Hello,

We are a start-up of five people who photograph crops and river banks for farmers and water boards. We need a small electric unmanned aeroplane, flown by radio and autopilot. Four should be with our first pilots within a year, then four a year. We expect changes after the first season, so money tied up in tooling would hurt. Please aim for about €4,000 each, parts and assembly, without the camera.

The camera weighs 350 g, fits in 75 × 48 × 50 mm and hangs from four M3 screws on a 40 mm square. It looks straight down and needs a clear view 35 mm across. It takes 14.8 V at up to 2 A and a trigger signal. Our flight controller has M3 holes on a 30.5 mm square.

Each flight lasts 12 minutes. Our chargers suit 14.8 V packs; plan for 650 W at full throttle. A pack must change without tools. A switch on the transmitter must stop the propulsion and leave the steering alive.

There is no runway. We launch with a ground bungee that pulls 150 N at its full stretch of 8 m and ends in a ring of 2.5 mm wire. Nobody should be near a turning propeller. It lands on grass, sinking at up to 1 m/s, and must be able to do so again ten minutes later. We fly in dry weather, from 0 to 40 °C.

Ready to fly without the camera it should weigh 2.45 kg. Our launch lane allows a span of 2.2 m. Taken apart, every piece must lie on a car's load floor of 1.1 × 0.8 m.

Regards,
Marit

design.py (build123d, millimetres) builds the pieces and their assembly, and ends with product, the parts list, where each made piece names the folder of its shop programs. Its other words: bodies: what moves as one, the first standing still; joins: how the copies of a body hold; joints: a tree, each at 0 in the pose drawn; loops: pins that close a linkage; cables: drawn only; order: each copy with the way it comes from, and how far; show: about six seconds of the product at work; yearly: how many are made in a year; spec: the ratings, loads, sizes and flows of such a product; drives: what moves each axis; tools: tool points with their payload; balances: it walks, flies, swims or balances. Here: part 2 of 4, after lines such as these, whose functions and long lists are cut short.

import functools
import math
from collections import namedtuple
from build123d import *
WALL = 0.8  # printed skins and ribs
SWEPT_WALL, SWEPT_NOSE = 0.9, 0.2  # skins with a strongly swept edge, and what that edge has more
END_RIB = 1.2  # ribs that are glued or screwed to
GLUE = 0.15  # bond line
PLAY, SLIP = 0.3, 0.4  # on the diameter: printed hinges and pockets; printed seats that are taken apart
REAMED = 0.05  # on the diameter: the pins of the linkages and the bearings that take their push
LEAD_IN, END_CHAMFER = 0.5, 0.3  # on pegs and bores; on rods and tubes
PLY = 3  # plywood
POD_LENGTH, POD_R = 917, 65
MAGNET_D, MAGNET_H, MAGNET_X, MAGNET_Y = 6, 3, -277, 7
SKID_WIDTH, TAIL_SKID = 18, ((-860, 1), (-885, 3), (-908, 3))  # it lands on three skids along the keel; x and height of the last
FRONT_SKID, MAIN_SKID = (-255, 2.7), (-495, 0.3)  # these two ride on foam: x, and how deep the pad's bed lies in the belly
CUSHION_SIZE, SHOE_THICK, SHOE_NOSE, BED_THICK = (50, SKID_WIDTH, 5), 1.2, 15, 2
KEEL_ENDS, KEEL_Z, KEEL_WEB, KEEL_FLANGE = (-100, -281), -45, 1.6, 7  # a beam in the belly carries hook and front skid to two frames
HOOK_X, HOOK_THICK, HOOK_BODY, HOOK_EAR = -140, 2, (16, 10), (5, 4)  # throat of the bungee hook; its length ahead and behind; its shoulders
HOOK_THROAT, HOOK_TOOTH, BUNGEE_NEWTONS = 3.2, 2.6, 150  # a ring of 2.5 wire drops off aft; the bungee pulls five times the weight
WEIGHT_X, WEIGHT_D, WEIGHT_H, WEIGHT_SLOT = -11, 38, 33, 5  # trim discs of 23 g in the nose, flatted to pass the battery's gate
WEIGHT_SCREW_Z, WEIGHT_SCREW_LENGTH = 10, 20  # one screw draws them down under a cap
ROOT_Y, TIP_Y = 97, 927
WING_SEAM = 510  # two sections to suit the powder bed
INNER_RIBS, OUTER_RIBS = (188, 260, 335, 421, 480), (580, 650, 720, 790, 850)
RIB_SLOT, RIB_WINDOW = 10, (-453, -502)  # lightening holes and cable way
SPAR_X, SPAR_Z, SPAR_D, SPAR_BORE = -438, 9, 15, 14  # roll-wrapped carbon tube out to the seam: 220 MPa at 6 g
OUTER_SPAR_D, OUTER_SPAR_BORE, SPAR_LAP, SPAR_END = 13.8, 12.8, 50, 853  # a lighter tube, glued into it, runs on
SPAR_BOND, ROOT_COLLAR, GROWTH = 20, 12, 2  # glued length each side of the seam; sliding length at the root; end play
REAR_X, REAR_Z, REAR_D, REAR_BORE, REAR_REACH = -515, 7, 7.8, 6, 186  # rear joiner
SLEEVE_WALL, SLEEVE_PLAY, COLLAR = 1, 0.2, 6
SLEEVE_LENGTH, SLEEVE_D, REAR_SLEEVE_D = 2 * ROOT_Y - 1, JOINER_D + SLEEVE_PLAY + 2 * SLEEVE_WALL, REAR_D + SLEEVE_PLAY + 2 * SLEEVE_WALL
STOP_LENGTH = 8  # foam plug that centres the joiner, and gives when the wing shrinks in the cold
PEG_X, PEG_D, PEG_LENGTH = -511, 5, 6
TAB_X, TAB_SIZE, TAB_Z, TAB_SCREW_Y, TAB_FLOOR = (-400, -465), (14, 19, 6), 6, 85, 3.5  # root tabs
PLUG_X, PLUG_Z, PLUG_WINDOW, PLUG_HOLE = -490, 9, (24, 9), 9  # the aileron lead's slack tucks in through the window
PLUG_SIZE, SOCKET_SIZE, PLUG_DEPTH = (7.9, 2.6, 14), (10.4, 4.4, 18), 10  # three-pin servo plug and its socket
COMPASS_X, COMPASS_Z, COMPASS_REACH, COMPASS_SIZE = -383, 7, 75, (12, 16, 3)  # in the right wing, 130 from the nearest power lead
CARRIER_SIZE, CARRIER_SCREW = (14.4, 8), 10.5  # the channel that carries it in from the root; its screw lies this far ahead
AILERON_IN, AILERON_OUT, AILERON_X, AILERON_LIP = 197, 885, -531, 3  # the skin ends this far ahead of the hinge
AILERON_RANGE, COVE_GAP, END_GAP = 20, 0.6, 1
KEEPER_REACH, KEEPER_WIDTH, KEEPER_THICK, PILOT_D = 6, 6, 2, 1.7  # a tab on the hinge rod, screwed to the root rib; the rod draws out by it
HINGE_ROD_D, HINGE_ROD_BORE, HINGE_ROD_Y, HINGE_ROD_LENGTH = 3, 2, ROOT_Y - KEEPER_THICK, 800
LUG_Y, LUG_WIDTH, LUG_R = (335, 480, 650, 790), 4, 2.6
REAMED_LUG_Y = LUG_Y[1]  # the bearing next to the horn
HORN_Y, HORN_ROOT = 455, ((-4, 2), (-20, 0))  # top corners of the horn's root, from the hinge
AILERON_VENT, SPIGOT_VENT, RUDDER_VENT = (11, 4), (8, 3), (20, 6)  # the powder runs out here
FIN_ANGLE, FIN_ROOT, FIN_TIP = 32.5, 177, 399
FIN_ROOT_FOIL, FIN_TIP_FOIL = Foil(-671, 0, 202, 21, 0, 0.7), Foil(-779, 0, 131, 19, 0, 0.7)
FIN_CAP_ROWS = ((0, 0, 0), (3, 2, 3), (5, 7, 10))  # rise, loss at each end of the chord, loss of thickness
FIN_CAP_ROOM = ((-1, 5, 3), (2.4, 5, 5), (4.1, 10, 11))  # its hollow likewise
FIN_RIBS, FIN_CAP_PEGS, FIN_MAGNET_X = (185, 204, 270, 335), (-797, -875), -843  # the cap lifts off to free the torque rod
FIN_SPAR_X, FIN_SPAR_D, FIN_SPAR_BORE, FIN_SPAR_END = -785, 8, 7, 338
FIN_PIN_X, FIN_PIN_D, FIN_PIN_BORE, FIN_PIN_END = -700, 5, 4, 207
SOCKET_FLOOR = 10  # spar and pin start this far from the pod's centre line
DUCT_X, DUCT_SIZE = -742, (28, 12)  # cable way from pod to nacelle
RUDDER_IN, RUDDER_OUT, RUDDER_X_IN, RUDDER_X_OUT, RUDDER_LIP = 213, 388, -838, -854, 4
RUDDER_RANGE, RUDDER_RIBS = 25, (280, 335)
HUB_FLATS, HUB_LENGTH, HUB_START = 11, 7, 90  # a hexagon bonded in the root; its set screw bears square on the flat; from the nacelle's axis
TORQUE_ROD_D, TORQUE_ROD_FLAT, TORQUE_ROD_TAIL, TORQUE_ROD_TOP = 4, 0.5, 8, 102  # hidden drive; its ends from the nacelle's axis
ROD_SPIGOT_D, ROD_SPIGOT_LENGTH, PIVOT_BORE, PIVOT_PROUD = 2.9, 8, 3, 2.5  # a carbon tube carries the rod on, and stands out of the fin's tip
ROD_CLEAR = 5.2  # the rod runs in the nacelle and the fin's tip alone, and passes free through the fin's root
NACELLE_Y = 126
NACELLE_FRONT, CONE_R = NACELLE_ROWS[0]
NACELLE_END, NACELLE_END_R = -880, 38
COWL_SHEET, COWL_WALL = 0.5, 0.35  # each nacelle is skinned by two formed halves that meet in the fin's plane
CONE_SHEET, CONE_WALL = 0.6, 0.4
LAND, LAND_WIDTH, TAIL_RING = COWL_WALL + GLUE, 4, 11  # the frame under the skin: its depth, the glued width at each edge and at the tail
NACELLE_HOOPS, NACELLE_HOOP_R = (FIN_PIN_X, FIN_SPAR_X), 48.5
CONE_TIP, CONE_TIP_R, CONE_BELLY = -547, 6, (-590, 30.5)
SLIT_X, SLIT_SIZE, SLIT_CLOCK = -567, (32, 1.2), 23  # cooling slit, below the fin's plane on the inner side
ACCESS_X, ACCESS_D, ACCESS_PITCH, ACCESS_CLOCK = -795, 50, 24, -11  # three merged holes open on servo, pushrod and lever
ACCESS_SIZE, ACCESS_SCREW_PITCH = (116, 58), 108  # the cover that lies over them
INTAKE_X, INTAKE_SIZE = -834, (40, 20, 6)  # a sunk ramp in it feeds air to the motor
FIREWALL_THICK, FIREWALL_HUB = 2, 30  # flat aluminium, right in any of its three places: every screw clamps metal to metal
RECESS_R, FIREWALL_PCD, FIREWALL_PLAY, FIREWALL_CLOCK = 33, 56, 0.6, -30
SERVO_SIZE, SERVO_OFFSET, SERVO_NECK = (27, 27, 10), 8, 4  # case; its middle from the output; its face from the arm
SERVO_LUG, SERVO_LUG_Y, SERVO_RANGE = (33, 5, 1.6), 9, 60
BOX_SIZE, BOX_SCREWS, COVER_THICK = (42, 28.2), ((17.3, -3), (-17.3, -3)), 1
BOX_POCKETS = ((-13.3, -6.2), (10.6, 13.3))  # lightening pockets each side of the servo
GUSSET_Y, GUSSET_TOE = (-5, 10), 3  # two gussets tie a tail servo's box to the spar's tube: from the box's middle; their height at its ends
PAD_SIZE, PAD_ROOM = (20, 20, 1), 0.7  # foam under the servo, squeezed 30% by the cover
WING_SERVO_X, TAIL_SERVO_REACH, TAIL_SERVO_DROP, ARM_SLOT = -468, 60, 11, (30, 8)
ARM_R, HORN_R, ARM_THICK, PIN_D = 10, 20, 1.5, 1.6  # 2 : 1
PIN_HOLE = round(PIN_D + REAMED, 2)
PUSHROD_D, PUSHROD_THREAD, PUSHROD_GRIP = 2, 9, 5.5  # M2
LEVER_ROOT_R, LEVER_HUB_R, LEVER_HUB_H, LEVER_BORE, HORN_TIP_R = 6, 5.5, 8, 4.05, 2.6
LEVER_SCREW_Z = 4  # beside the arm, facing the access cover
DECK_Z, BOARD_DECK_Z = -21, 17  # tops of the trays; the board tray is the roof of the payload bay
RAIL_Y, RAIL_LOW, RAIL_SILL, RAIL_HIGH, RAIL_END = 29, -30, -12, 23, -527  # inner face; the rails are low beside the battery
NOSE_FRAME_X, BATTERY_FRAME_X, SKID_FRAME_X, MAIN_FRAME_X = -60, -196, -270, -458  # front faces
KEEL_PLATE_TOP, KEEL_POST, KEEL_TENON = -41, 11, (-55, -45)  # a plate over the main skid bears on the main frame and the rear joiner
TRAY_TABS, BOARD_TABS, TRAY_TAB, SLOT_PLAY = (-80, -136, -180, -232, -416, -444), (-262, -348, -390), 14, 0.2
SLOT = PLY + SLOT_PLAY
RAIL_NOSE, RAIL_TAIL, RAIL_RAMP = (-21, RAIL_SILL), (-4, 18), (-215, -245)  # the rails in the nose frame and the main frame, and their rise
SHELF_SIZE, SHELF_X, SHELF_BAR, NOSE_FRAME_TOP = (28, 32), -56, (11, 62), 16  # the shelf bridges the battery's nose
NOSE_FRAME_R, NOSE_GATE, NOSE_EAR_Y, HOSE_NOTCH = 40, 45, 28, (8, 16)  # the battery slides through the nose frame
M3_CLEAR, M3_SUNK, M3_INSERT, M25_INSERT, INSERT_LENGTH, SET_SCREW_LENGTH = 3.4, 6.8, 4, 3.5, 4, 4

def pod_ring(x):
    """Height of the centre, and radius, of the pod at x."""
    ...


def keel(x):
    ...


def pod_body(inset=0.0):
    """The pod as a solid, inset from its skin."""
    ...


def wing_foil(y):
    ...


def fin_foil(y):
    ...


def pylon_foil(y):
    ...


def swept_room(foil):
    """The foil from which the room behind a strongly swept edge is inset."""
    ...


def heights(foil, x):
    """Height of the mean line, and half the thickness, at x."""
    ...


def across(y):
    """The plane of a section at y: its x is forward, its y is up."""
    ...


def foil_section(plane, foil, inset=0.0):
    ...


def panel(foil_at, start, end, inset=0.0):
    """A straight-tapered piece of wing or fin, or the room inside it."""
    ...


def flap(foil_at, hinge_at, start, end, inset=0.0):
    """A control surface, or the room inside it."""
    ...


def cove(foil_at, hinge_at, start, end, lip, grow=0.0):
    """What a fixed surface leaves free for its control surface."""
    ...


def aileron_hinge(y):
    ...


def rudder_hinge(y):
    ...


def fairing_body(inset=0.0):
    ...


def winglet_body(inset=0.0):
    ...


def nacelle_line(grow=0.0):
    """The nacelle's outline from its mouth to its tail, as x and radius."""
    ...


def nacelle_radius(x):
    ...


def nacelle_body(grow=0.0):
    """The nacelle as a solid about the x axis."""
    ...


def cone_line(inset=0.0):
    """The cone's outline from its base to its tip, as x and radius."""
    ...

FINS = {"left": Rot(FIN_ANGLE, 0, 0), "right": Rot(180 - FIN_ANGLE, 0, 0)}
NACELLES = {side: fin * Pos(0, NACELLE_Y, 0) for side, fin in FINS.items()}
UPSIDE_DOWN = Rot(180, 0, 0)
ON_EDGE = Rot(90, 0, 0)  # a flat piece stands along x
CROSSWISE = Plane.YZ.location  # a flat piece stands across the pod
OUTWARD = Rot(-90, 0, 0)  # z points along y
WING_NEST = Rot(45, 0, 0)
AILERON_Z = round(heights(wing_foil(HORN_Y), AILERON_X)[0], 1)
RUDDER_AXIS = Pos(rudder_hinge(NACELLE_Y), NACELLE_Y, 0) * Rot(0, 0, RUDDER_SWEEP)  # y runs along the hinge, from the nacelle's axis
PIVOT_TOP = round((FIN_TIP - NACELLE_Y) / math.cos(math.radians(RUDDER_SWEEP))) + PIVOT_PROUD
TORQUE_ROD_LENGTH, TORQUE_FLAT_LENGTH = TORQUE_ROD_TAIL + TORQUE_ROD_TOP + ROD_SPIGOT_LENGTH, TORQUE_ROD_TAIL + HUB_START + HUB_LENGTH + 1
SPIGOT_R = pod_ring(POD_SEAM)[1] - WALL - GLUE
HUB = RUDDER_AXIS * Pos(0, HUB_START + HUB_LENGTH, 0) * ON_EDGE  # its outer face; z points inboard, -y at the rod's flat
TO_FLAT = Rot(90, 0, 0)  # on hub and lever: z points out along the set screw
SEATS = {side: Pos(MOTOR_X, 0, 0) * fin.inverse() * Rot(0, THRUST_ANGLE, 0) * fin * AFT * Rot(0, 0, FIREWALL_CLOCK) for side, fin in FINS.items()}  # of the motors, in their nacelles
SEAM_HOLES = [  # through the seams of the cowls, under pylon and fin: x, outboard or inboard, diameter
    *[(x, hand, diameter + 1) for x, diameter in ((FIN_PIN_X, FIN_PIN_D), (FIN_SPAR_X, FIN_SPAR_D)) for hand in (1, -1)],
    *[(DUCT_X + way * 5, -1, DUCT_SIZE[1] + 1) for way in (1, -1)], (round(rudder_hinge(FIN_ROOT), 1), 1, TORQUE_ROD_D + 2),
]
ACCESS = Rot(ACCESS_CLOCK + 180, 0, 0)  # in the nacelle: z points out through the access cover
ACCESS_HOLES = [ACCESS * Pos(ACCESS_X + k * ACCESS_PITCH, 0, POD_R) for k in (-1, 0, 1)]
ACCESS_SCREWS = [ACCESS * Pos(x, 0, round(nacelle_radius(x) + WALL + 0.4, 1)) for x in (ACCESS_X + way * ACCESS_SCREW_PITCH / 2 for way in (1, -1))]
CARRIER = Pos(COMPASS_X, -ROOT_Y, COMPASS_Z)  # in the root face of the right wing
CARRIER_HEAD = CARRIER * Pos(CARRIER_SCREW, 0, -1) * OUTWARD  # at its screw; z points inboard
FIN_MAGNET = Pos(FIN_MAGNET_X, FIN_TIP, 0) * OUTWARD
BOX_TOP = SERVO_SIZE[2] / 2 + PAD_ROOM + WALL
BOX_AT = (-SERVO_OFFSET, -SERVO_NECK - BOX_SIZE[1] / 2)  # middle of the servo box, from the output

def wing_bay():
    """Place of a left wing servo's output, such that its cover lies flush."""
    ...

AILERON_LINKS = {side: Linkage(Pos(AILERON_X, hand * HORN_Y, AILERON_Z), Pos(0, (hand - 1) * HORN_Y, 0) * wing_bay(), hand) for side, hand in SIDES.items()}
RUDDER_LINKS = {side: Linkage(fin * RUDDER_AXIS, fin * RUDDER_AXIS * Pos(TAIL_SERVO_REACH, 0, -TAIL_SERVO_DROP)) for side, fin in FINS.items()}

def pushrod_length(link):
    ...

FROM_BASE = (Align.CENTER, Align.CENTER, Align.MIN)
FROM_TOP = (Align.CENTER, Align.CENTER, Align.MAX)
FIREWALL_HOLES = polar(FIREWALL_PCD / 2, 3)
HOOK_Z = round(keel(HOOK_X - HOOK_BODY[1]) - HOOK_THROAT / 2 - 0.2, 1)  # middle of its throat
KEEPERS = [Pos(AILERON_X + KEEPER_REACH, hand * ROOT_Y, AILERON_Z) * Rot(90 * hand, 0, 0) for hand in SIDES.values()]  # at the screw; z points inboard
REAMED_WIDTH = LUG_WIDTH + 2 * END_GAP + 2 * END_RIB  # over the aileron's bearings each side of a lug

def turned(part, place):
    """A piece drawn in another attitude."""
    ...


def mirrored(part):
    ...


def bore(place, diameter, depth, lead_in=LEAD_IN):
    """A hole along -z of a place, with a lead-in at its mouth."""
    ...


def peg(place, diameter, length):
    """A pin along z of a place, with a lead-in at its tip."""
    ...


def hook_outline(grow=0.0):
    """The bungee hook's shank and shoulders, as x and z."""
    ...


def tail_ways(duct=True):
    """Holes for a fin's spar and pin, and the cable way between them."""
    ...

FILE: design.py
def shoe(depth):
    """A ski under a foam pad whose bed lies so deep in the belly; its nose rises to the skin, and flexes."""
    end, top, tip = CUSHION_SIZE[0] / 2, -CUSHION_SIZE[2], -depth - PLAY
    with BuildPart() as ski:
        with BuildSketch(Plane.XZ):
            Polygon((-end, top), (end, top), (end + SHOE_NOSE, tip), (end + SHOE_NOSE, tip - SHOE_THICK), (end, top - SHOE_THICK), (-end, top - SHOE_THICK), align=None)
        extrude(amount=SKID_WIDTH / 2, both=True)
        with BuildSketch(), Locations((SHOE_NOSE / 2, 0)):
            RectangleRounded(2 * end + SHOE_NOSE, SKID_WIDTH, 3)
        extrude(amount=-2 * CUSHION_SIZE[2], mode=Mode.INTERSECT)
    return ski.part


def make_wear_strip():
    return shoe(FRONT_SKID[1])


def make_main_skid():
    return shoe(MAIN_SKID[1])


def make_tail_skid():
    front, rear = TAIL_SKID[0][0], TAIL_SKID[-1][0]
    with BuildPart() as strip:
        with BuildSketch(Plane.XZ):
            Polygon(*[(x, keel(x) - height) for x, height in TAIL_SKID], (rear, keel(rear) + 5), (front, keel(front) + 5), align=None)
        extrude(amount=SKID_WIDTH, both=True)
        with BuildSketch(), Locations(((front + rear) / 2, 0)):
            RectangleRounded(front - rear - 1, SKID_WIDTH - 6, SKID_WIDTH / 2 - 5)
        extrude(amount=-2 * POD_R, mode=Mode.INTERSECT)
        add(pod_body(-GLUE), mode=Mode.SUBTRACT)
    return strip.part


def make_launch_hook():
    (ahead, behind), sole = HOOK_BODY, HOOK_Z - HOOK_THROAT / 2 - HOOK_TOOTH
    with BuildPart() as hook:
        with BuildSketch(Plane.XY.offset(-HOOK_THICK / 2)) as blade:
            add(hook_outline())
            with Locations((HOOK_X - behind, HOOK_Z)):
                SlotOverall(2 * behind, HOOK_THROAT, mode=Mode.SUBTRACT)
            Polygon((HOOK_X + 2, sole), (HOOK_X + ahead, sole), (HOOK_X + ahead, keel(HOOK_X + ahead)), align=None, mode=Mode.SUBTRACT)  # ramp
            fillet(blade.vertices().filter_by_position(Axis.Y, sole - 1, HOOK_Z), 1)
            with Locations((HOOK_X + (ahead - behind) / 2, KEEL_Z - 6)), GridLocations(12, 1, 2, 1):
                Circle(2, mode=Mode.SUBTRACT)  # keys for the glue
        extrude(amount=HOOK_THICK)
    return hook.part


def trim_disc():
    with BuildPart() as disc:
        with BuildSketch():
            Circle(WEIGHT_D / 2)
            Rectangle(2 * WEIGHT_D, WEIGHT_H, mode=Mode.INTERSECT)
            with Locations((0, -WEIGHT_D / 2)):
                SlotCenterToCenter(WEIGHT_D, WEIGHT_SLOT, rotation=90, mode=Mode.SUBTRACT)  # way of the pitot tube
            with Locations((0, WEIGHT_SCREW_Z)):
                Circle(M3_CLEAR / 2, mode=Mode.SUBTRACT)
        extrude(amount=PLY)
    return disc.part


def make_nose_weight():
    return trim_disc()


def make_trim_blank():
    return trim_disc()


def make_trim_cap():
    with BuildPart() as cap:
        add(trim_disc())
        with Locations(Pos(0, WEIGHT_SCREW_Z) * UPSIDE_DOWN):
            CounterSinkHole(M3_CLEAR / 2, M3_SUNK / 2, PLY, 90)
    return cap.part


def keeper_outline(plane, grow=0.0):
    with BuildSketch(plane) as outline, Locations((-KEEPER_REACH / 2, 0)):
        SlotCenterToCenter(KEEPER_REACH, KEEPER_WIDTH + 2 * grow)
    return outline.sketch


@functools.cache
def make_left_fairing():
    (width, length, height), recess = TAB_SIZE, KEEPER_THICK + 2.5
    with BuildPart() as room:
        add(fairing_body(WALL))
        with BuildSketch(across(ROOT_Y)):
            with Locations((SPAR_X, SPAR_Z)):
                Circle(SLEEVE_D / 2 + 1.2)
            with Locations((REAR_X, REAR_Z)):
                Circle(REAR_SLEEVE_D / 2 + 1.2)
            with Locations((PLUG_X, PLUG_Z)):
                Rectangle(SOCKET_SIZE[0] + 2.4, SOCKET_SIZE[1] + 2.4)
        extrude(amount=PLUG_DEPTH + 2, mode=Mode.SUBTRACT)
        extrude(keeper_outline(Plane(KEEPERS[0]), SLIP + WALL), amount=recess + WALL, mode=Mode.SUBTRACT)
        for x in TAB_X:
            with Locations((x, ROOT_Y, TAB_Z - TAB_FLOOR)):
                Box(width + 3, length + 1.5, TAB_FLOOR + height + 1.5, align=(Align.CENTER, Align.MAX, Align.MIN), mode=Mode.SUBTRACT)
            with Locations((x, TAB_SCREW_Y, TAB_Z)):
                Cylinder(4.8, 30, align=FROM_TOP, mode=Mode.SUBTRACT)
    with BuildPart() as fairing:
        add(fairing_body())
        add(room.part, mode=Mode.SUBTRACT)
        add(pod_body(-GLUE), mode=Mode.SUBTRACT)
        add(bore(Pos(SPAR_X, ROOT_Y, SPAR_Z) * OUTWARD, SLEEVE_D + 2 * GLUE, 20), mode=Mode.SUBTRACT)
        add(bore(Pos(REAR_X, ROOT_Y, REAR_Z) * OUTWARD, REAR_SLEEVE_D + 2 * GLUE, 20), mode=Mode.SUBTRACT)
        extrude(keeper_outline(Plane(KEEPERS[0]), SLIP), amount=recess, mode=Mode.SUBTRACT)  # room for the hinge rod's keeper and its screw
        with Locations((PLUG_X, ROOT_Y, PLUG_Z)):
            Box(SOCKET_SIZE[0] + 2 * GLUE, 2 * SOCKET_SIZE[2], SOCKET_SIZE[1] + 2 * GLUE, mode=Mode.SUBTRACT)
        for x in TAB_X:
            with Locations((x, ROOT_Y, TAB_Z)):
                Box(width + 2 * PLAY, 2 * (length + PLAY), height + PLAY, align=FROM_BASE, mode=Mode.SUBTRACT)
            with Locations(Pos(x, TAB_SCREW_Y, TAB_Z - TAB_FLOOR)):
                Cylinder(3.8, 30, align=FROM_TOP, mode=Mode.SUBTRACT)
                Cylinder(M3_CLEAR / 2, 2 * TAB_FLOOR + 1, mode=Mode.SUBTRACT)
    return fairing.part


def make_right_fairing():
    """It also holds the compass's socket, and has room for the carrier's ear and screw."""
    (width, height, length), recess = SOCKET_SIZE, KEEPER_THICK + 2.5
    with BuildPart() as fairing:
        add(mirrored(make_left_fairing()))
        with Locations(CARRIER * OUTWARD):
            Box(width + 2.4, height + 2.4, PLUG_DEPTH + 2, align=FROM_BASE)
        extrude(carrier_ear(SLIP + WALL), amount=recess + WALL)
        with Locations(CARRIER * OUTWARD):
            Box(width + 2 * GLUE, height + 2 * GLUE, 2 * length, mode=Mode.SUBTRACT)
        extrude(carrier_ear(SLIP), amount=recess, mode=Mode.SUBTRACT)
    return fairing.part


def carrier_ear(grow=0.0):
    with BuildSketch(Plane(CARRIER_HEAD)) as ear:
        Circle(KEEPER_WIDTH / 2 + grow)
        Rectangle(CARRIER_SCREW - SOCKET_SIZE[0] / 2 - PLAY + grow, KEEPER_WIDTH + 2 * grow, align=(Align.MAX, Align.CENTER))
    return ear.sketch


def make_compass_carrier():
    """A channel that slides into the wing's root; the plug's tail lies in it, and the lead's slack tucks in through it."""
    width, height = CARRIER_SIZE
    with BuildPart() as carrier:
        with BuildSketch(Plane(CARRIER * ON_EDGE)):
            Rectangle(width, height)
            with Locations((0, 1)):
                Rectangle(width - 2, height, mode=Mode.SUBTRACT)
        extrude(amount=COMPASS_REACH + COMPASS_SIZE[1] / 2 + 1)
        with Locations(CARRIER * Pos(0, -2 * COLLAR, 0)):
            Box(2 * width, 2 * COMPASS_REACH, height, align=(Align.CENTER, Align.MAX, Align.MIN), mode=Mode.SUBTRACT)
        extrude(carrier_ear(), amount=KEEPER_THICK)
        with Locations(CARRIER_HEAD):
            Cylinder(1.2, 3 * KEEPER_THICK, mode=Mode.SUBTRACT)
    return carrier.part


# ---------------------------------------------------------------- wings
def wing_windows(y):
    """Lightening holes of the rib at y."""
    foil = wing_foil(y)
    with BuildSketch() as windows:
        for front, rear in ((foil.lead - 13, SPAR_X + 15), RIB_WINDOW):
            with Locations(((front + rear) / 2, heights(foil, (front + rear) / 2)[0] - 0.5)):
                SlotOverall(front - rear, RIB_SLOT)
    return windows.sketch


def peg_seat(y):
    return Pos(PEG_X, y, heights(wing_foil(y), PEG_X)[0]) * OUTWARD


def wing_room(start, end, ribs, spar_d):
    with BuildPart() as room:
        add(panel(wing_foil, start + END_RIB, end - END_RIB, WALL))
        add(cove(wing_foil, aileron_hinge, AILERON_IN, AILERON_OUT, AILERON_LIP, WALL), mode=Mode.SUBTRACT)
        for y in ribs:
            with BuildSketch(across(y)):
                with Locations((SPAR_X, 0)):
                    Rectangle(400, 80)
                add(wing_windows(y), mode=Mode.SUBTRACT)
            extrude(amount=WALL / 2, both=True, mode=Mode.SUBTRACT)
        with Locations(*[Pos(SPAR_X, y, SPAR_Z) * OUTWARD for y in ribs]):
            Cylinder(spar_d / 2 + 1, COLLAR + 2, mode=Mode.SUBTRACT)  # collars that slide on the spar
        with Locations(Pos(SPAR_X, WING_SEAM, SPAR_Z) * OUTWARD):
            Cylinder(spar_d / 2 + 1, 2 * SPAR_BOND, mode=Mode.SUBTRACT)  # the one that is glued to it
    return room.part


def hinge_lug(y):
    reach = heights(wing_foil(y), AILERON_X)[1] + COVE_GAP + WALL / 2
    with BuildPart() as lug:
        with BuildSketch(across(y)), Locations((AILERON_X, AILERON_Z)):
            Circle(LUG_R)
            Rectangle(reach, 1.5 * LUG_R, align=(Align.MIN, Align.CENTER))
        extrude(amount=LUG_WIDTH / 2, both=True)
    return lug.part


def hinge_line(diameter, start, end):
    with BuildPart() as rod:
        with Locations(Pos(AILERON_X, start, AILERON_Z) * OUTWARD):
            Cylinder(diameter / 2, end - start, align=FROM_BASE)
    return rod.part


@functools.cache
def inner_wing():
    width, length, height = TAB_SIZE
    bay = wing_bay() * Pos(*BOX_AT, BOX_TOP)
    with BuildPart() as room:
        add(wing_room(ROOT_Y, WING_SEAM, INNER_RIBS, SPAR_D))
        with Locations(Pos(SPAR_X, ROOT_Y, SPAR_Z) * OUTWARD):
            Cylinder(SPAR_D / 2 + 1, ROOT_COLLAR, align=FROM_BASE, mode=Mode.SUBTRACT)
        with Locations(KEEPERS[0]):
            Cylinder(PILOT_D / 2 + 1.6, 7.5, align=FROM_TOP, mode=Mode.SUBTRACT)
        with Locations(Pos(REAR_X, ROOT_Y, REAR_Z) * OUTWARD):
            Cylinder(REAR_D / 2 + 1.2, REAR_REACH - ROOT_Y + 2, align=FROM_BASE, mode=Mode.SUBTRACT)
        with Locations(*[(x, ROOT_Y, TAB_Z) for x in TAB_X]):
            Box(1.2, 2 * length, 60, mode=Mode.SUBTRACT)  # webs behind the tabs
        with Locations(bay * Pos(0, 0, WALL)):
            Box(BOX_SIZE[0] + 2, BOX_SIZE[1] + 2, 20, align=FROM_TOP, mode=Mode.SUBTRACT)  # servo well
        add(hinge_line(HINGE_ROD_D + 2.2, ROOT_Y, AILERON_IN), mode=Mode.SUBTRACT)  # guide of the hinge rod
    with BuildPart() as wing:
        add(panel(wing_foil, ROOT_Y, WING_SEAM))
        add(room.part, mode=Mode.SUBTRACT)
        add(cove(wing_foil, aileron_hinge, AILERON_IN, AILERON_OUT, AILERON_LIP), mode=Mode.SUBTRACT)
        add([hinge_lug(y) for y in LUG_Y if y < WING_SEAM])
        add(bore(Pos(AILERON_X, ROOT_Y, AILERON_Z) * ON_EDGE, HINGE_ROD_D + PLAY, HORN_Y - ROOT_Y), mode=Mode.SUBTRACT)
        add(bore(Pos(AILERON_X, REAMED_LUG_Y - LUG_WIDTH / 2, AILERON_Z) * ON_EDGE, HINGE_ROD_D + REAMED, 2 * LUG_WIDTH, END_CHAMFER), mode=Mode.SUBTRACT)
        with Locations(KEEPERS[0]):
            Cylinder(PILOT_D / 2, 6, align=FROM_TOP, mode=Mode.SUBTRACT)
        add(bore(Pos(SPAR_X, ROOT_Y, SPAR_Z) * ON_EDGE, SPAR_D + 2 * GLUE, WING_SEAM), mode=Mode.SUBTRACT)
        add(bore(Pos(REAR_X, ROOT_Y, REAR_Z) * ON_EDGE, REAR_D + SLIP, REAR_REACH - ROOT_Y + 0.5), mode=Mode.SUBTRACT)
        with BuildSketch(across(ROOT_Y)), Locations((PLUG_X, PLUG_Z)):
            SlotOverall(*PLUG_WINDOW)
        extrude(amount=-END_RIB - 0.1, mode=Mode.SUBTRACT)
        with BuildSketch(across(WING_SEAM)):
            add(wing_windows(WING_SEAM))
        extrude(amount=END_RIB + 0.1, mode=Mode.SUBTRACT)
        with Locations(bay):
            Box(BOX_SIZE[0] + 2 * GLUE, BOX_SIZE[1] + 2 * GLUE, 20, align=FROM_TOP, mode=Mode.SUBTRACT)
            Box(BOX_SIZE[0] - 10, BOX_SIZE[1] - 10, 2 * WALL + 1, mode=Mode.SUBTRACT)
        with Locations(bay * Pos(0, -BOX_SIZE[1] / 2, -BOX_TOP)):
            Box(12, 6, 7, mode=Mode.SUBTRACT)  # servo lead
        with Locations(wing_bay() * Pos(-3, 0.4 - GLUE, 4)):
            Box(ARM_SLOT[0], ARM_SLOT[1] + 1, 20, align=FROM_TOP, mode=Mode.SUBTRACT)
        add(peg(peg_seat(WING_SEAM), PEG_D, PEG_LENGTH))
        for x in TAB_X:
            with BuildSketch(Plane.XY.offset(TAB_Z)) as tab:
                with Locations((x, ROOT_Y)):
                    Rectangle(width, length, align=(Align.CENTER, Align.MAX))
                chamfer(tab.vertices().group_by(Axis.Y)[0], 2)
                with Locations((x, TAB_SCREW_Y)):
                    Circle(M3_INSERT / 2, mode=Mode.SUBTRACT)
            extrude(amount=height)
    return wing.part


@functools.cache
def outer_wing():
    rod_end = HINGE_ROD_Y + HINGE_ROD_LENGTH + 2 * GROWTH
    with BuildPart() as room:
        add(wing_room(WING_SEAM, TIP_Y, OUTER_RIBS, OUTER_SPAR_D))
        add(hinge_line(HINGE_ROD_D + 2.2, AILERON_OUT, rod_end + END_RIB), mode=Mode.SUBTRACT)
    with BuildPart() as wing:
        add(panel(wing_foil, WING_SEAM, TIP_Y))
        add(room.part, mode=Mode.SUBTRACT)
        add(cove(wing_foil, aileron_hinge, AILERON_IN, AILERON_OUT, AILERON_LIP), mode=Mode.SUBTRACT)
        add([hinge_lug(y) for y in LUG_Y if y > WING_SEAM])
        add(hinge_line(HINGE_ROD_D + PLAY, WING_SEAM, rod_end), mode=Mode.SUBTRACT)
        add(bore(Pos(SPAR_X, WING_SEAM, SPAR_Z) * ON_EDGE, OUTER_SPAR_D + 2 * GLUE, SPAR_END - WING_SEAM), mode=Mode.SUBTRACT)
        for y in (WING_SEAM, TIP_Y):
            with BuildSketch(across(y)):
                add(wing_windows(y))
            extrude(amount=END_RIB + 0.1, both=True, mode=Mode.SUBTRACT)
        with Locations(peg_seat(WING_SEAM), *winglet_pegs()):
            Cylinder(PEG_D / 2 + GLUE, 2 * PEG_LENGTH, mode=Mode.SUBTRACT)
    return wing.part


def winglet_pegs():
    return [Pos(SPAR_X, TIP_Y, SPAR_Z) * ON_EDGE, peg_seat(TIP_Y) * UPSIDE_DOWN]


def make_left_inner_wing():
    return turned(inner_wing(), WING_NEST)


def make_right_inner_wing():
    """It also has a guide for the compass's carrier."""
    width, height = CARRIER_SIZE
    with BuildPart() as wing:
        add(mirrored(inner_wing()))
        with Locations(CARRIER * ON_EDGE):
            Box(width + PLAY + 2, height + PLAY + 2, ROOT_COLLAR, align=FROM_BASE)
        with Locations(CARRIER_HEAD):
            Cylinder(PILOT_D / 2 + 1.6, 7.5, align=FROM_TOP)
            Cylinder(PILOT_D / 2, 6, align=FROM_TOP, mode=Mode.SUBTRACT)
        with Locations(CARRIER * ON_EDGE):
            Box(width + PLAY, height + PLAY, 2 * ROOT_COLLAR + 1, mode=Mode.SUBTRACT)
    return turned(wing.part, WING_NEST)


def make_left_outer_wing():
    return turned(outer_wing(), WING_NEST)


def make_right_outer_wing():
    return turned(mirrored(outer_wing()), WING_NEST)


@functools.cache
def make_left_winglet():
    with BuildPart() as winglet:
        add(winglet_body())
        add(winglet_body(SWEPT_WALL), mode=Mode.SUBTRACT)
        with BuildSketch(across(TIP_Y)):
            add(wing_windows(TIP_Y))
        extrude(amount=-SWEPT_WALL - 0.2, mode=Mode.SUBTRACT)
        add([peg(place, PEG_D, PEG_LENGTH) for place in winglet_pegs()])
    return winglet.part


def make_right_winglet():
    return mirrored(make_left_winglet())


def flap_rib(y, hinge_x, level, thick, slot):
    """A rib of a control surface with a hole for the powder, as what it takes from the room."""
    with BuildPart() as rib:
        with BuildSketch(across(y)), Locations((hinge_x, level)):
            Rectangle(160, 40)
            if slot:
                with Locations((-slot[0] / 2 - 5, 0)):
                    SlotOverall(*slot, mode=Mode.SUBTRACT)
        extrude(amount=thick / 2, both=True)
    return rib.part


def aileron_half(start, end, open_start=False):
    lugs = [y for y in LUG_Y if start < y < end]
    with BuildPart() as room:
        add(flap(wing_foil, aileron_hinge, start + (-1 if open_start else END_RIB), end - END_RIB, WALL))
        for y in lugs:
            with Locations((AILERON_X, y, AILERON_Z)):
                Box(4 * LUG_R + 2, REAMED_WIDTH, 30, mode=Mode.SUBTRACT)  # bearing each side of a lug
        if start < HORN_Y < end:
            with Locations((AILERON_X + HORN_ROOT[1][0] / 2, HORN_Y, AILERON_Z)):
                Box(6 - HORN_ROOT[1][0], ARM_THICK + 3, 30, mode=Mode.SUBTRACT)
    with BuildPart() as aileron:
        add(flap(wing_foil, aileron_hinge, start, end))
        add(room.part, mode=Mode.SUBTRACT)
        for y in lugs:
            with BuildSketch(across(y)), Locations((AILERON_X, AILERON_Z)):
                Circle(LUG_R + 0.4)
                for swing in (-AILERON_RANGE - 2, AILERON_RANGE + 2):
                    Rectangle(10, 1.5 * LUG_R + 0.8, rotation=swing, align=(Align.MIN, Align.CENTER))
                Rectangle(10, 2 * LUG_R + 0.4, align=(Align.MIN, Align.CENTER))
            extrude(amount=LUG_WIDTH / 2 + END_GAP / 2, both=True, mode=Mode.SUBTRACT)
    return aileron.part


def aileron_vent(y):
    length, height = SPIGOT_VENT if y == WING_SEAM else AILERON_VENT
    x = AILERON_X - length / 2 - 3
    with BuildPart() as vent:
        with BuildSketch(across(y)), Locations(Pos(x, heights(wing_foil(y), x)[0]) * Rot(0, 0, 4)):
            SlotOverall(length, height)
        extrude(amount=PEG_LENGTH + 1, both=True)
    return vent.part

@functools.cache
def make_left_inner_aileron():
    with BuildPart() as aileron:
        add(aileron_half(AILERON_IN + END_GAP, WING_SEAM))
        add(flap(wing_foil, aileron_hinge, WING_SEAM, WING_SEAM + PEG_LENGTH, WALL + GLUE))  # spigot
        add([aileron_vent(y) for y in (AILERON_IN, WING_SEAM)], mode=Mode.SUBTRACT)
        add(hinge_line(HINGE_ROD_D + PLAY, AILERON_IN, REAMED_LUG_Y - REAMED_WIDTH), mode=Mode.SUBTRACT)
        add(bore(Pos(AILERON_X, REAMED_LUG_Y - REAMED_WIDTH / 2, AILERON_Z) * ON_EDGE, HINGE_ROD_D + REAMED, REAMED_WIDTH + 1, END_CHAMFER), mode=Mode.SUBTRACT)
        add(hinge_line(HINGE_ROD_D + PLAY, REAMED_LUG_Y + REAMED_WIDTH, AILERON_OUT), mode=Mode.SUBTRACT)
        with BuildSketch(across(HORN_Y)), Locations((AILERON_X, AILERON_Z)):
            (front, high), (rear, low) = HORN_ROOT
            Polygon((front + GLUE, high), (rear - GLUE, low), (rear - GLUE, -10), (front + GLUE, -10), align=None)
        extrude(amount=ARM_THICK / 2 + GLUE, both=True, mode=Mode.SUBTRACT)
    return aileron.part


@functools.cache
def make_left_outer_aileron():
    with BuildPart() as aileron:
        add(aileron_half(WING_SEAM, AILERON_OUT - END_GAP, open_start=True))
        add(aileron_vent(AILERON_OUT), mode=Mode.SUBTRACT)
        add(hinge_line(HINGE_ROD_D + PLAY, AILERON_IN, AILERON_OUT), mode=Mode.SUBTRACT)
    return aileron.part


def make_right_inner_aileron():
    return mirrored(make_left_inner_aileron())


def make_right_outer_aileron():
    return mirrored(make_left_outer_aileron())


def make_rod_keeper():
    with BuildPart() as keeper:
        extrude(keeper_outline(Plane.XY), amount=KEEPER_THICK)
        Cylinder(1.2, 3 * KEEPER_THICK, mode=Mode.SUBTRACT)
        add(bore(Pos(-KEEPER_REACH, 0, 0) * UPSIDE_DOWN, HINGE_ROD_D + GLUE, 2 * KEEPER_THICK, END_CHAMFER), mode=Mode.SUBTRACT)
    return keeper.part


def make_joiner_stop():
    with BuildPart() as stop:
        Cylinder(SPAR_BORE / 2 - GLUE, STOP_LENGTH, align=FROM_BASE)
    return stop.part


# ---------------------------------------------------------------- tail
def on_nacelle(grow):
    return turned(nacelle_body(grow), Pos(0, NACELLE_Y, 0))


def torque_line(diameter, start, end):
    """A round along the ruddervator's hinge, measured from the nacelle's axis."""
    with BuildPart() as rod:
        with Locations(RUDDER_AXIS * Pos(0, start, 0) * OUTWARD):
            Cylinder(diameter / 2, end - start, align=FROM_BASE)
    return rod.part


@functools.cache
def make_left_pylon():
    inner, outer = SOCKET_FLOOR + 12, NACELLE_Y - 30
    with BuildPart() as room:
        add(panel(lambda y: swept_room(pylon_foil(y)), inner - 1, outer + 1, SWEPT_WALL))
        with BuildSketch(across(inner - 2)):
            for x, diameter in ((FIN_SPAR_X, FIN_SPAR_D), (FIN_PIN_X, FIN_PIN_D)):
                with Locations((x, 0)):
                    Circle(diameter / 2 + 1.2)
                    Rectangle(1.2, 40)
        extrude(amount=inner - outer - 4, mode=Mode.SUBTRACT)
    with BuildPart() as pylon:
        add(panel(pylon_foil, inner, outer))
        add(room.part, mode=Mode.SUBTRACT)
        with BuildSketch(across(inner)):
            add(tail_ways(duct=False))
        extrude(amount=inner - outer, mode=Mode.SUBTRACT)
        add(on_nacelle(GLUE), mode=Mode.SUBTRACT)
        add(turned(pod_body(-GLUE), FINS["left"].inverse()), mode=Mode.SUBTRACT)
    return pylon.part


def make_right_pylon():
    with BuildPart() as pylon:
        mirror(make_left_pylon(), about=Plane.XY)
    return pylon.part


def access_prism():
    """What lies under the access cover's outline, from half the pod's radius off the nacelle's axis out."""
    with BuildPart() as prism:
        with BuildSketch(Plane(ACCESS * Pos(ACCESS_X, 0, POD_R / 2))):
            SlotOverall(*ACCESS_SIZE)
        extrude(amount=POD_R)
    return prism.part


def nacelle_ways(grow, start=0):
    """The ways of spar, pin and cable through the nacelle's skin, from so far off its axis."""
    with BuildPart() as ways:
        for hand in (1, -1):
            with BuildSketch(across(hand * start)):
                for x, diameter in ((FIN_SPAR_X, FIN_SPAR_D), (FIN_PIN_X, FIN_PIN_D)):
                    with Locations((x, 0)):
                        Circle(diameter / 2 + GLUE + grow)
                if hand < 0:
                    with Locations((DUCT_X, 0)):
                        SlotOverall(DUCT_SIZE[0] + 2 * grow, DUCT_SIZE[1] + 2 * grow)
            extrude(amount=-hand * POD_R)
    return ways.part


@functools.cache
def nacelle_skeleton():
    """What both nacelle frames share: lands for the skins, hoops, the sockets of spar and pin, the rod's bearing and the servo's box."""
    hinge, box = Pos(0, -NACELLE_Y, 0) * RUDDER_AXIS, NACELLES["left"].inverse() * RUDDER_LINKS["left"].box
    length, reach = NACELLE_FRONT - NACELLE_END, 4 * POD_R
    with BuildPart() as frame:
        with Locations((NACELLE_FRONT - length / 2, 0, 0)):
            Box(length + 2, reach, 2 * LAND_WIDTH)  # under both seams
        with Locations((NACELLE_FRONT, 0, 0)):
            Box(2 * LAND_WIDTH, reach, reach)
        with Locations((NACELLE_END, 0, 0)):
            Box(2 * TAIL_RING, reach, reach)
        with Locations(ACCESS * Pos((NACELLE_END + ACCESS_X) / 2, 0, POD_R)):
            Box(ACCESS_X - NACELLE_END, 2 * LAND_WIDTH, POD_R)
        add([access_prism(), nacelle_ways(LAND_WIDTH, POD_R / 2)])
        add(nacelle_body(-LAND - WALL), mode=Mode.SUBTRACT)
        for x in NACELLE_HOOPS:
            with BuildSketch(Plane.YZ.offset(x)):
                Circle(POD_R)
                Circle(NACELLE_HOOP_R, mode=Mode.SUBTRACT)
            extrude(amount=END_RIB / 2, both=True)
        with Locations(*ACCESS_HOLES):
            Cylinder(ACCESS_D / 2, POD_R / 2, align=FROM_TOP, mode=Mode.SUBTRACT)
        with Locations(*ACCESS_SCREWS):
            Cylinder(PILOT_D / 2 + 1.8, 7.5, align=FROM_TOP)
            Cylinder(PILOT_D / 2, 16, rotation=(0, 0, 45), mode=Mode.SUBTRACT)
        with Locations(Pos(FIN_SPAR_X, 0, 0) * OUTWARD):
            Cylinder(FIN_SPAR_D / 2 + 1, 2 * POD_R)
        with Locations(*[Pos(FIN_PIN_X, hand * NACELLE_HOOP_R, 0) * OUTWARD for hand in (1, -1)]):
            Cylinder(FIN_PIN_D / 2 + 1, 2 * COLLAR)
        with Locations(hinge * Pos(0, ARM_THICK / 2 + PLAY, 0) * OUTWARD):
            Cylinder(TORQUE_ROD_D / 2 + 1.4, POD_R, align=FROM_BASE)  # bearing of the torque rod
        with BuildSketch():  # web from that bearing to the spar's tube
            Polygon(*[(p.X, p.Y) for p in ((hinge * Pos(0, y, 0)).position for y in (POD_R, 4))], (FIN_SPAR_X, 4), (FIN_SPAR_X, POD_R), align=None)
            with Locations(((hinge.position.X + FIN_SPAR_X) / 2 - 1, 28)):
                RectangleRounded(24, 28, 8, mode=Mode.SUBTRACT)
        extrude(amount=END_RIB / 2, both=True)
        with Locations(box):
            add(make_servo_box())
        for y in GUSSET_Y:
            spar, end = (box.inverse() * Pos(FIN_SPAR_X, box.position.Y + y, 0)).position, BOX_SIZE[0] / 2
            with BuildSketch(Plane(box * across(y).location)):
                crown = [(spar.X + way * FIN_SPAR_D / 4, spar.Z + FIN_SPAR_D / 2) for way in (1, -1)]
                Polygon((-end, BOX_TOP), (end, BOX_TOP), (end, BOX_TOP + GUSSET_TOE), *crown, (-end, BOX_TOP + GUSSET_TOE), align=None)
            extrude(amount=END_RIB / 2, both=True)
    return frame.part


def nacelle_frame(side):
    """The skeleton with this side's seat for the firewall, trimmed to lie under the skins."""
    hinge, seat = Pos(0, -NACELLE_Y, 0) * RUDDER_AXIS, SEATS[side] * Pos(0, 0, -FIREWALL_THICK)
    boss_r, boss_h, land = M3_INSERT / 2 + 2.2, INSERT_LENGTH + 1.5, cone_line(CONE_WALL + GLUE)
    with BuildPart() as frame:
        add(nacelle_skeleton())
        with BuildSketch(Plane(seat * Pos(0, 0, -2))):
            Circle(RECESS_R + 1)
            Circle(RECESS_R - 1, mode=Mode.SUBTRACT)
        extrude(amount=TAIL_RING + 2)
        with BuildSketch(Plane(seat)), PolarLocations(FIREWALL_PCD / 2, 3):
            Circle(boss_r)
            Rectangle(RECESS_R + 1 - FIREWALL_PCD / 2, 2 * boss_r, align=(Align.MIN, Align.CENTER))
        extrude(amount=-boss_h)
        with BuildSketch(Plane(seat * Pos(0, 0, -boss_h))), PolarLocations(RECESS_R, 3), GridLocations(1, 2 * boss_r - END_RIB - 1, 1, 2):
            Rectangle(POD_R, END_RIB, align=(Align.MIN, Align.CENTER))  # gussets
        extrude(amount=boss_h + TAIL_RING)
        add(nacelle_body(-LAND), mode=Mode.INTERSECT)
        with BuildSketch(Plane.XZ):  # land of the cone
            base, lip = land @ 0, land.position_at(LAND_WIDTH + 1, position_mode=PositionMode.LENGTH)
            Polygon(base - Vector(1, 0), base, lip, lip - Vector(0, 1), base - Vector(0, 1), base - Vector(1, 1), align=None)
        revolve(axis=Axis.X)
        with Locations(seat):
            Cylinder(RECESS_R, 2 * TAIL_RING, align=FROM_BASE, mode=Mode.SUBTRACT)
        with Locations(*[seat * hole for hole in FIREWALL_HOLES]):
            Cylinder(M3_INSERT / 2, boss_h, align=FROM_TOP, mode=Mode.SUBTRACT)
        add(nacelle_ways(0), mode=Mode.SUBTRACT)
        mouth = round(nacelle_radius(rudder_hinge(FIN_ROOT)) - LAND - LEAD_IN, 1)
        add(bore(hinge * Pos(0, mouth, 0) * OUTWARD, TORQUE_ROD_D + REAMED, mouth), mode=Mode.SUBTRACT)
    return frame.part


def make_left_nacelle():
    return nacelle_frame("left")


def make_right_nacelle():
    return nacelle_frame("right")


def cowl(turn):
    """Half of a nacelle's skin, above the fin's plane if turn is 1, with half of each hole in the seams."""
    with BuildPart() as half:
        with BuildSketch():
            with BuildLine():
                add([nacelle_line(), nacelle_line(-COWL_WALL)])
                Line((NACELLE_FRONT, CONE_R), (NACELLE_FRONT, CONE_R - COWL_WALL))
                Line((NACELLE_END, NACELLE_END_R), (NACELLE_END + COWL_WALL, NACELLE_END_R))
            make_face()
        revolve(axis=Axis((0, 0, 0), (turn, 0, 0)), revolution_arc=180)
        Box(-2 * NACELLE_END + 2, 2 * POD_R, 2 * GLUE, mode=Mode.SUBTRACT)  # bond line of the seams
        for x, hand, diameter in SEAM_HOLES:
            with Locations(Pos(x, hand * POD_R, 0) * OUTWARD):
                Cylinder(diameter / 2, POD_R, mode=Mode.SUBTRACT)
    return half.part


def make_plain_cowl():
    return cowl(1)


def make_access_cowl():
    with BuildPart() as half:
        add(cowl(-1))
        with Locations(*ACCESS_HOLES):
            Cylinder(ACCESS_D / 2, POD_R / 2, align=FROM_TOP, mode=Mode.SUBTRACT)
        with Locations(*ACCESS_SCREWS):
            Cylinder(1.25, 8, mode=Mode.SUBTRACT)
    return half.part


def make_access_cover():
    (length, width, depth), skin = INTAKE_SIZE, nacelle_radius(INTAKE_X)

    def ramp(grow):
        """The intake's hollow: it sinks and widens toward its throat."""
        with BuildPart() as hollow:
            for x, wide, floor in ((INTAKE_X + length, width / 2, nacelle_radius(INTAKE_X + length) + WALL + 0.2), (INTAKE_X - 2, width, skin - depth)):
                with BuildSketch(Plane(ACCESS * Pos(x, 0, floor - grow) * CROSSWISE)):
                    Rectangle(wide + 2 * grow, 2 * depth, align=(Align.CENTER, Align.MIN))
            loft(ruled=True)
        return hollow.part

    with BuildPart() as cover:
        add(access_prism())
        add(nacelle_body(), mode=Mode.SUBTRACT)
        add(ramp(WALL + 0.1))
        add(nacelle_body(WALL), mode=Mode.INTERSECT)
        add(ramp(0), mode=Mode.SUBTRACT)
        with Locations(*ACCESS_SCREWS):
            Cylinder(2.6, 0.9, align=FROM_TOP)  # flat seats for the heads
            Cylinder(1.2, 6, mode=Mode.SUBTRACT)
    return cover.part


def make_cone():
    with BuildPart() as cone:
        with BuildSketch(Plane.XZ):
            with BuildLine():
                outer, inner = cone_line(), cone_line(CONE_WALL)
                add([outer, inner])
                Line(outer @ 0, inner @ 0)
                Line(outer @ 1, inner @ 1)
            make_face()
        revolve(axis=Axis.X)
        split(bisect_by=Plane.YZ.offset(NACELLE_FRONT + 2 * GLUE))  # bond line at the cowls
        with BuildSketch(Plane.XZ.offset(CONE_TIP_R)), Locations((SLIT_X, 0)):
            SlotOverall(*SLIT_SIZE)
        extrude(amount=CONE_R, mode=Mode.SUBTRACT)
    return cone.part


def fin_windows(y):
    foil = fin_foil(y)
    with BuildSketch() as windows:
        for front, rear in ((min(foil.lead, FIN_PIN_X) - 14, FIN_SPAR_X + 10), (FIN_SPAR_X - 10, rudder_hinge(y) + 15)):
            if front - rear > RIB_SLOT:
                with Locations(((front + rear) / 2, 0)):
                    SlotOverall(front - rear, RIB_SLOT)
    return windows.sketch


def make_fin():
    foot = FIN_ROOT - 12
    with BuildPart() as room:
        add(panel(fin_foil, foot - 1, FIN_TIP - END_RIB, WALL))
        add(cove(fin_foil, rudder_hinge, RUDDER_IN, RUDDER_OUT, RUDDER_LIP, WALL), mode=Mode.SUBTRACT)
        for y in FIN_RIBS:
            with BuildSketch(across(y)):
                with Locations((FIN_SPAR_X, 0)):
                    Rectangle(400, 60)
                add(fin_windows(y), mode=Mode.SUBTRACT)
                if y < RUDDER_IN:
                    with Locations((rudder_hinge(y) - 16, 0)):
                        SlotOverall(14, 5, mode=Mode.SUBTRACT)
            extrude(amount=WALL / 2, both=True, mode=Mode.SUBTRACT)
        with Locations(*[Pos(FIN_SPAR_X, y, 0) * OUTWARD for y in FIN_RIBS]):
            Cylinder(FIN_SPAR_D / 2 + 1, COLLAR + 2, mode=Mode.SUBTRACT)
        with Locations(Pos(FIN_PIN_X, FIN_RIBS[0], 0) * OUTWARD):
            Cylinder(FIN_PIN_D / 2 + 1, FIN_PIN_END - FIN_RIBS[0] + 1, align=FROM_BASE, mode=Mode.SUBTRACT)
        add(torque_line(TORQUE_ROD_D + 2.8, RUDDER_OUT - NACELLE_Y, PIVOT_TOP), mode=Mode.SUBTRACT)  # the outer bearing
        with Locations(FIN_MAGNET):
            Cylinder(MAGNET_D / 2 + 1.2, MAGNET_H + 1, align=FROM_TOP, mode=Mode.SUBTRACT)
    with BuildPart() as fin:
        add(panel(fin_foil, foot, FIN_TIP))
        add(room.part, mode=Mode.SUBTRACT)
        add(cove(fin_foil, rudder_hinge, RUDDER_IN, RUDDER_OUT, RUDDER_LIP), mode=Mode.SUBTRACT)
        add(on_nacelle(GLUE), mode=Mode.SUBTRACT)
        add(torque_line(ROD_CLEAR, 0, HUB_START), mode=Mode.SUBTRACT)
        add(bore(RUDDER_AXIS * Pos(0, PIVOT_TOP - PIVOT_PROUD, 0) * OUTWARD, TORQUE_ROD_D + PLAY, FIN_TIP - RUDDER_OUT + 2), mode=Mode.SUBTRACT)
        add(bore(Pos(FIN_SPAR_X, FIN_RIBS[0] - COLLAR / 2 - 1, 0) * ON_EDGE, FIN_SPAR_D + 2 * GLUE, FIN_SPAR_END - FIN_RIBS[0] + COLLAR / 2 + 1), mode=Mode.SUBTRACT)
        add(bore(Pos(FIN_PIN_X, FIN_RIBS[0] - WALL / 2, 0) * ON_EDGE, FIN_PIN_D + 2 * GLUE, FIN_PIN_END - FIN_RIBS[0] + WALL / 2), mode=Mode.SUBTRACT)
        with BuildSketch(across(FIN_TIP)):
            with Locations(*[(x, 0) for x in FIN_CAP_PEGS]):
                Circle(PEG_D / 2 + GLUE)
            with Locations(((FIN_CAP_PEGS[0] + FIN_MAGNET_X) / 2, 0)):
                SlotOverall(32, RIB_SLOT)
        extrude(amount=END_RIB + 0.1, mode=Mode.SUBTRACT)
        with Locations(FIN_MAGNET):
            Cylinder(MAGNET_D / 2 + GLUE, 2 * MAGNET_H, mode=Mode.SUBTRACT)
    return fin.part


def make_fin_cap():
    def sections(rows):
        tip = FIN_TIP_FOIL
        return [foil_section(across(FIN_TIP + rise), tip._replace(lead=tip.lead - ends, chord=tip.chord - 2 * ends, thick=tip.thick - loss)) for rise, ends, loss in rows]

    with BuildPart() as room:
        loft(sections(FIN_CAP_ROOM), ruled=True)
        with Locations(*[Pos(x, FIN_TIP, 0) * OUTWARD for x in FIN_CAP_PEGS]):
            Cylinder(PEG_D / 2 + 0.5, 2 * PEG_LENGTH, mode=Mode.SUBTRACT)
        with Locations(FIN_MAGNET):
            Cylinder(MAGNET_D / 2 + 1.2, 2 * PEG_LENGTH, mode=Mode.SUBTRACT)
    with BuildPart() as cap:
        loft(sections(FIN_CAP_ROWS))
        add(room.part, mode=Mode.SUBTRACT)
        with Locations(FIN_MAGNET):
            Cylinder(MAGNET_D / 2 + GLUE, 2 * MAGNET_H, mode=Mode.SUBTRACT)
        add([peg(Pos(x, FIN_TIP, 0) * ON_EDGE, PEG_D, PEG_LENGTH) for x in FIN_CAP_PEGS])
    return cap.part


def make_ruddervator():
    start, end = RUDDER_IN + END_GAP, RUDDER_OUT - END_GAP
    with BuildPart() as room:
        add(flap(fin_foil, rudder_hinge, start + END_RIB, end - END_RIB, WALL))
        add([flap_rib(y, rudder_hinge(y), 0, END_RIB, RUDDER_VENT) for y in RUDDER_RIBS], mode=Mode.SUBTRACT)
        with Locations(HUB * Pos(0, 0, -END_RIB)):
            Box(HUB_FLATS + 5, 2 * HUB_FLATS, 2 * HUB_LENGTH, align=FROM_BASE, mode=Mode.SUBTRACT)  # socket of the hub
    with BuildPart() as surface:
        add(flap(fin_foil, rudder_hinge, start, end))
        add(room.part, mode=Mode.SUBTRACT)
        add(torque_line(TORQUE_ROD_D + SLIP + PLAY, HUB_START, RUDDER_RIBS[0] - NACELLE_Y - 5), mode=Mode.SUBTRACT)
        add(torque_line(TORQUE_ROD_D + PLAY, HUB_START, PIVOT_TOP), mode=Mode.SUBTRACT)
        with BuildSketch(Plane(HUB)):
            RegularPolygon(HUB_FLATS / 2 + GLUE, 6, major_radius=False)
        extrude(amount=2 * HUB_LENGTH, mode=Mode.SUBTRACT)
        with Locations(HUB * Pos(0, 0, HUB_LENGTH / 2) * TO_FLAT):
            Cylinder(M3_CLEAR / 2, HUB_FLATS, align=FROM_BASE, mode=Mode.SUBTRACT)  # way of the set screw
        for y in (start, end):
            with BuildSketch(across(y)), Locations((rudder_hinge(y) - 10 - RUDDER_VENT[0] / 2, 0)):
                SlotOverall(RUDDER_VENT[0], RUDDER_VENT[1] - 1)
            extrude(amount=END_RIB + 0.1, both=True, mode=Mode.SUBTRACT)
    return surface.part


def make_rudder_hub():
    with BuildPart() as hub:
        with BuildSketch():
            RegularPolygon(HUB_FLATS / 2, 6, major_radius=False)
        extrude(amount=HUB_LENGTH)
        add(bore(UPSIDE_DOWN, LEVER_BORE, 2 * HUB_LENGTH), mode=Mode.SUBTRACT)
        with Locations(Pos(0, 0, HUB_LENGTH / 2) * TO_FLAT):
            Cylinder(1.5, HUB_FLATS, align=FROM_BASE, mode=Mode.SUBTRACT)  # M3 set screw
    return hub.part


# ---------------------------------------------------------------- linkages
def make_servo_box():
    length, depth, thick = SERVO_SIZE
    with BuildPart() as box:
        with BuildSketch(Plane.XY.offset(-thick / 2)):
            RectangleRounded(*BOX_SIZE, 1.5)
        extrude(amount=thick / 2 + BOX_TOP)
        with BuildSketch(Plane.XY.offset(-thick / 2)):
            with Locations((0, BOX_SIZE[1] / 2)):
                Rectangle(length + PLAY, 2 * depth + PLAY)
                with Locations((0, -SERVO_LUG_Y + 2)):
                    Rectangle(SERVO_LUG[0] + PLAY, SERVO_LUG[1] + PLAY)
            with Locations((0, -BOX_SIZE[1] / 2)):
                Rectangle(8, 6)  # servo lead
        extrude(amount=thick + PAD_ROOM, mode=Mode.SUBTRACT)
        with BuildSketch(Plane.XY.offset(-thick / 2)):
            inner, outer = (length + PLAY) / 2 + WALL, BOX_SIZE[0] / 2 - WALL
            for low, high in BOX_POCKETS:
                with Locations(*[(hand * (inner + outer) / 2, (low + high) / 2) for hand in (1, -1)]):
                    RectangleRounded(outer - inner, high - low, 1)
        extrude(amount=2 * thick, mode=Mode.SUBTRACT)
        with Locations(*[(x, y, -thick / 2) for x, y in BOX_SCREWS]):
            Cylinder(PILOT_D / 2, 8, align=FROM_BASE, mode=Mode.SUBTRACT)
    return box.part


def make_servo_cover():
    with BuildPart() as cover:
        with BuildSketch():
            RectangleRounded(BOX_SIZE[0] - SLIP, BOX_SIZE[1] - SLIP, 1.5)
            with Locations(*BOX_SCREWS):
                Circle(1.2, mode=Mode.SUBTRACT)
        extrude(amount=COVER_THICK)
    return cover.part


def make_horn():
    (front, high), (rear, low) = HORN_ROOT
    pin = AILERON_LINKS["left"].horn_pin
    with BuildPart() as horn:
        with BuildSketch(Plane.XY.offset(-ARM_THICK / 2)):
            with BuildLine():
                tip = CenterArc(pin, HORN_TIP_R, -135, 160)
                Polyline(tip @ 1, (front, -5), (front, high), (rear, low), (rear, -5), tip @ 0)
            make_face()
            with Locations(pin):
                Circle(PIN_HOLE / 2, mode=Mode.SUBTRACT)
            with Locations((front - 4, -1.5), (front - 10, -2)):
                Circle(1, mode=Mode.SUBTRACT)  # keys for the glue
        extrude(amount=ARM_THICK)
    return horn.part


def lever_outline():
    link = RUDDER_LINKS["left"]
    flank = math.degrees(math.asin((LEVER_ROOT_R - HORN_TIP_R) / HORN_R))
    with BuildSketch() as outline:
        with BuildLine():
            root = CenterArc((0, 0), LEVER_ROOT_R, link.lean - flank, 180 + 2 * flank)
            tip = CenterArc(link.horn_pin, HORN_TIP_R, link.lean + 180 + flank, 180 - 2 * flank)
            Line(root @ 1, tip @ 0)
            Line(tip @ 1, root @ 0)
        make_face()
    return outline.sketch


def make_lever():
    with BuildPart() as lever:
        with BuildSketch(Plane.XY.offset(-ARM_THICK / 2)):
            add(lever_outline())
        extrude(amount=ARM_THICK)
        with Locations((0, 0, -ARM_THICK / 2)):
            Cylinder(LEVER_HUB_R, LEVER_HUB_H, align=FROM_BASE)
        add(bore(Pos(0, 0, -ARM_THICK / 2) * UPSIDE_DOWN, LEVER_BORE, 2 * LEVER_HUB_H), mode=Mode.SUBTRACT)
        with Locations(RUDDER_LINKS["left"].horn_pin):
            Cylinder(PIN_HOLE / 2, 3 * ARM_THICK, mode=Mode.SUBTRACT)
        with Locations(Pos(0, 0, LEVER_SCREW_Z) * TO_FLAT):
            Cylinder(1.5, 2 * LEVER_HUB_R, align=FROM_BASE, mode=Mode.SUBTRACT)  # M3 set screw
    return lever.part


def make_torque_rod():
    """Along x from its inner end, with the flat on top."""
    with BuildPart() as rod:
        with BuildSketch(Plane.YZ):
            Circle(TORQUE_ROD_D / 2)
        extrude(amount=TORQUE_ROD_LENGTH - ROD_SPIGOT_LENGTH)
        with BuildSketch(Plane.YZ):
            Circle(ROD_SPIGOT_D / 2)
        extrude(amount=TORQUE_ROD_LENGTH)
        ends = rod.edges().filter_by(GeomType.CIRCLE).group_by(Axis.X)
        chamfer(ends[0] + ends[-1], END_CHAMFER)
        with Locations((0, 0, TORQUE_ROD_D / 2 - TORQUE_ROD_FLAT)):
            Box(2 * TORQUE_FLAT_LENGTH, TORQUE_ROD_D, TORQUE_ROD_D, align=FROM_BASE, mode=Mode.SUBTRACT)
    return rod.part


def pushrod(link):
    with BuildPart() as rod:
        with BuildSketch(Plane.YZ):
            Circle(PUSHROD_D / 2)
        extrude(amount=pushrod_length(link) / 2, both=True)
    return rod.part


def make_aileron_pushrod():
    return pushrod(AILERON_LINKS["left"])


def make_tail_pushrod():
    return pushrod(RUDDER_LINKS["left"])


# ---------------------------------------------------------------- plywood
def frame_ring(x):
    """Centre and radius of a frame that is glued into the pod with its front face at x."""
    (front, a), (rear, b) = pod_ring(x), pod_ring(x - PLY)
    return (front + rear) / 2, round(min(a, b) - abs(front - rear) / 2 - WALL * math.hypot(1, (a - b) / PLY) - GLUE, 1)


def plywood(sketch):
    with BuildPart() as sheet:
        extrude(sketch, amount=PLY)
    return sheet.part


def make_nose_frame():
    with BuildSketch() as frame:
        with Locations((0, pod_ring(NOSE_FRAME_X - PLY / 2)[0])):
            Circle(NOSE_FRAME_R)
        with Locations((0, NOSE_FRAME_TOP)):
            Rectangle(2 * POD_R, POD_R, align=(Align.CENTER, Align.MIN), mode=Mode.SUBTRACT)
            Rectangle(2 * NOSE_EAR_Y + SLOT_PLAY, 2 * PLY, mode=Mode.SUBTRACT)  # seat of the shelf
        with Locations(*[(hand * (RAIL_Y + PLY / 2), sum(RAIL_NOSE) / 2) for hand in (1, -1)]):
            Rectangle(SLOT, RAIL_NOSE[1] - RAIL_NOSE[0] + SLOT_PLAY, mode=Mode.SUBTRACT)
        with Locations((0, DECK_Z - PLY)):
            Rectangle(NOSE_GATE, POD_R, align=(Align.CENTER, Align.MIN), mode=Mode.SUBTRACT)
        with Locations((0, DECK_Z)):
            SlotOverall(2 * HOSE_NOTCH[1], HOSE_NOTCH[0], rotation=90, mode=Mode.SUBTRACT)
    return plywood(frame.sketch)


def make_battery_frame():
    level, radius = frame_ring(BATTERY_FRAME_X)
    with BuildSketch() as frame:
        with Locations((0, level)):
            Circle(radius)
        with Locations((0, RAIL_SILL)):
            Rectangle(3 * POD_R, RAIL_SILL - KEEL_Z, align=(Align.CENTER, Align.MAX), mode=Mode.INTERSECT)
        with Locations((0, DECK_Z - PLY)):
            Rectangle(2 * RAIL_Y, POD_R, align=(Align.CENTER, Align.MIN), mode=Mode.SUBTRACT)
        with Locations(*[(hand * (RAIL_Y + PLY / 2), RAIL_LOW) for hand in (1, -1)]):
            Rectangle(SLOT, POD_R, align=(Align.CENTER, Align.MIN), mode=Mode.SUBTRACT)
        with Locations((0, DECK_Z - 13)), GridLocations(30, 1, 2, 1):
            Circle(5, mode=Mode.SUBTRACT)
        with Locations(*[(hand * (RAIL_Y + 12), DECK_Z - 4) for hand in (1, -1)]):
            SlotOverall(16, 10, rotation=90, mode=Mode.SUBTRACT)  # leads of the sensors and radios
    return plywood(frame.sketch)


def make_skid_frame():
    """It stands on the keel over the front skid, and its shoulders carry the rails."""
    side = ((KEEL_FLANGE, KEEL_Z), (RAIL_Y + PLY, RAIL_LOW - 6), (RAIL_Y + PLY, RAIL_LOW), (RAIL_Y, RAIL_LOW), (RAIL_Y, DECK_Z))
    with BuildSketch() as frame:
        Polygon(*side, *[(-y, z) for y, z in side[::-1]], align=None)
    return plywood(frame.sketch)


def make_main_frame():
    radius, tie = round(SPIGOT_R - 1.2 - GLUE, 1), DECK_Z - PLY / 2
    with BuildSketch() as frame:
        Circle(radius)
        with BuildSketch(mode=Mode.SUBTRACT) as windows:
            Circle(radius - 6)
            with Locations(*[(hand * (RAIL_Y + PLY / 2), 0) for hand in (1, -1)]):
                Rectangle(11, 3 * POD_R, mode=Mode.SUBTRACT)
            with Locations((0, tie + 4.5)):
                Rectangle(2 * RAIL_Y, POD_R, align=(Align.CENTER, Align.MAX), mode=Mode.SUBTRACT)  # solid down to the keel
            Polygon((22, tie - 4.5), (-22, tie - 4.5), (-10, KEEL_PLATE_TOP), (10, KEEL_PLATE_TOP), align=None)  # way of the servo leads, between two struts
            fillet(windows.vertices(), 3)
        with Locations(*[(hand * (RAIL_Y + PLY / 2), sum(RAIL_TAIL) / 2) for hand in (1, -1)]):
            Rectangle(SLOT, RAIL_TAIL[1] - RAIL_TAIL[0] + SLOT_PLAY, mode=Mode.SUBTRACT)
        with Locations((0, sum(KEEL_TENON) / 2)):
            Rectangle(SLOT, KEEL_TENON[1] - KEEL_TENON[0] + SLOT_PLAY, mode=Mode.SUBTRACT)
    return plywood(frame.sketch)
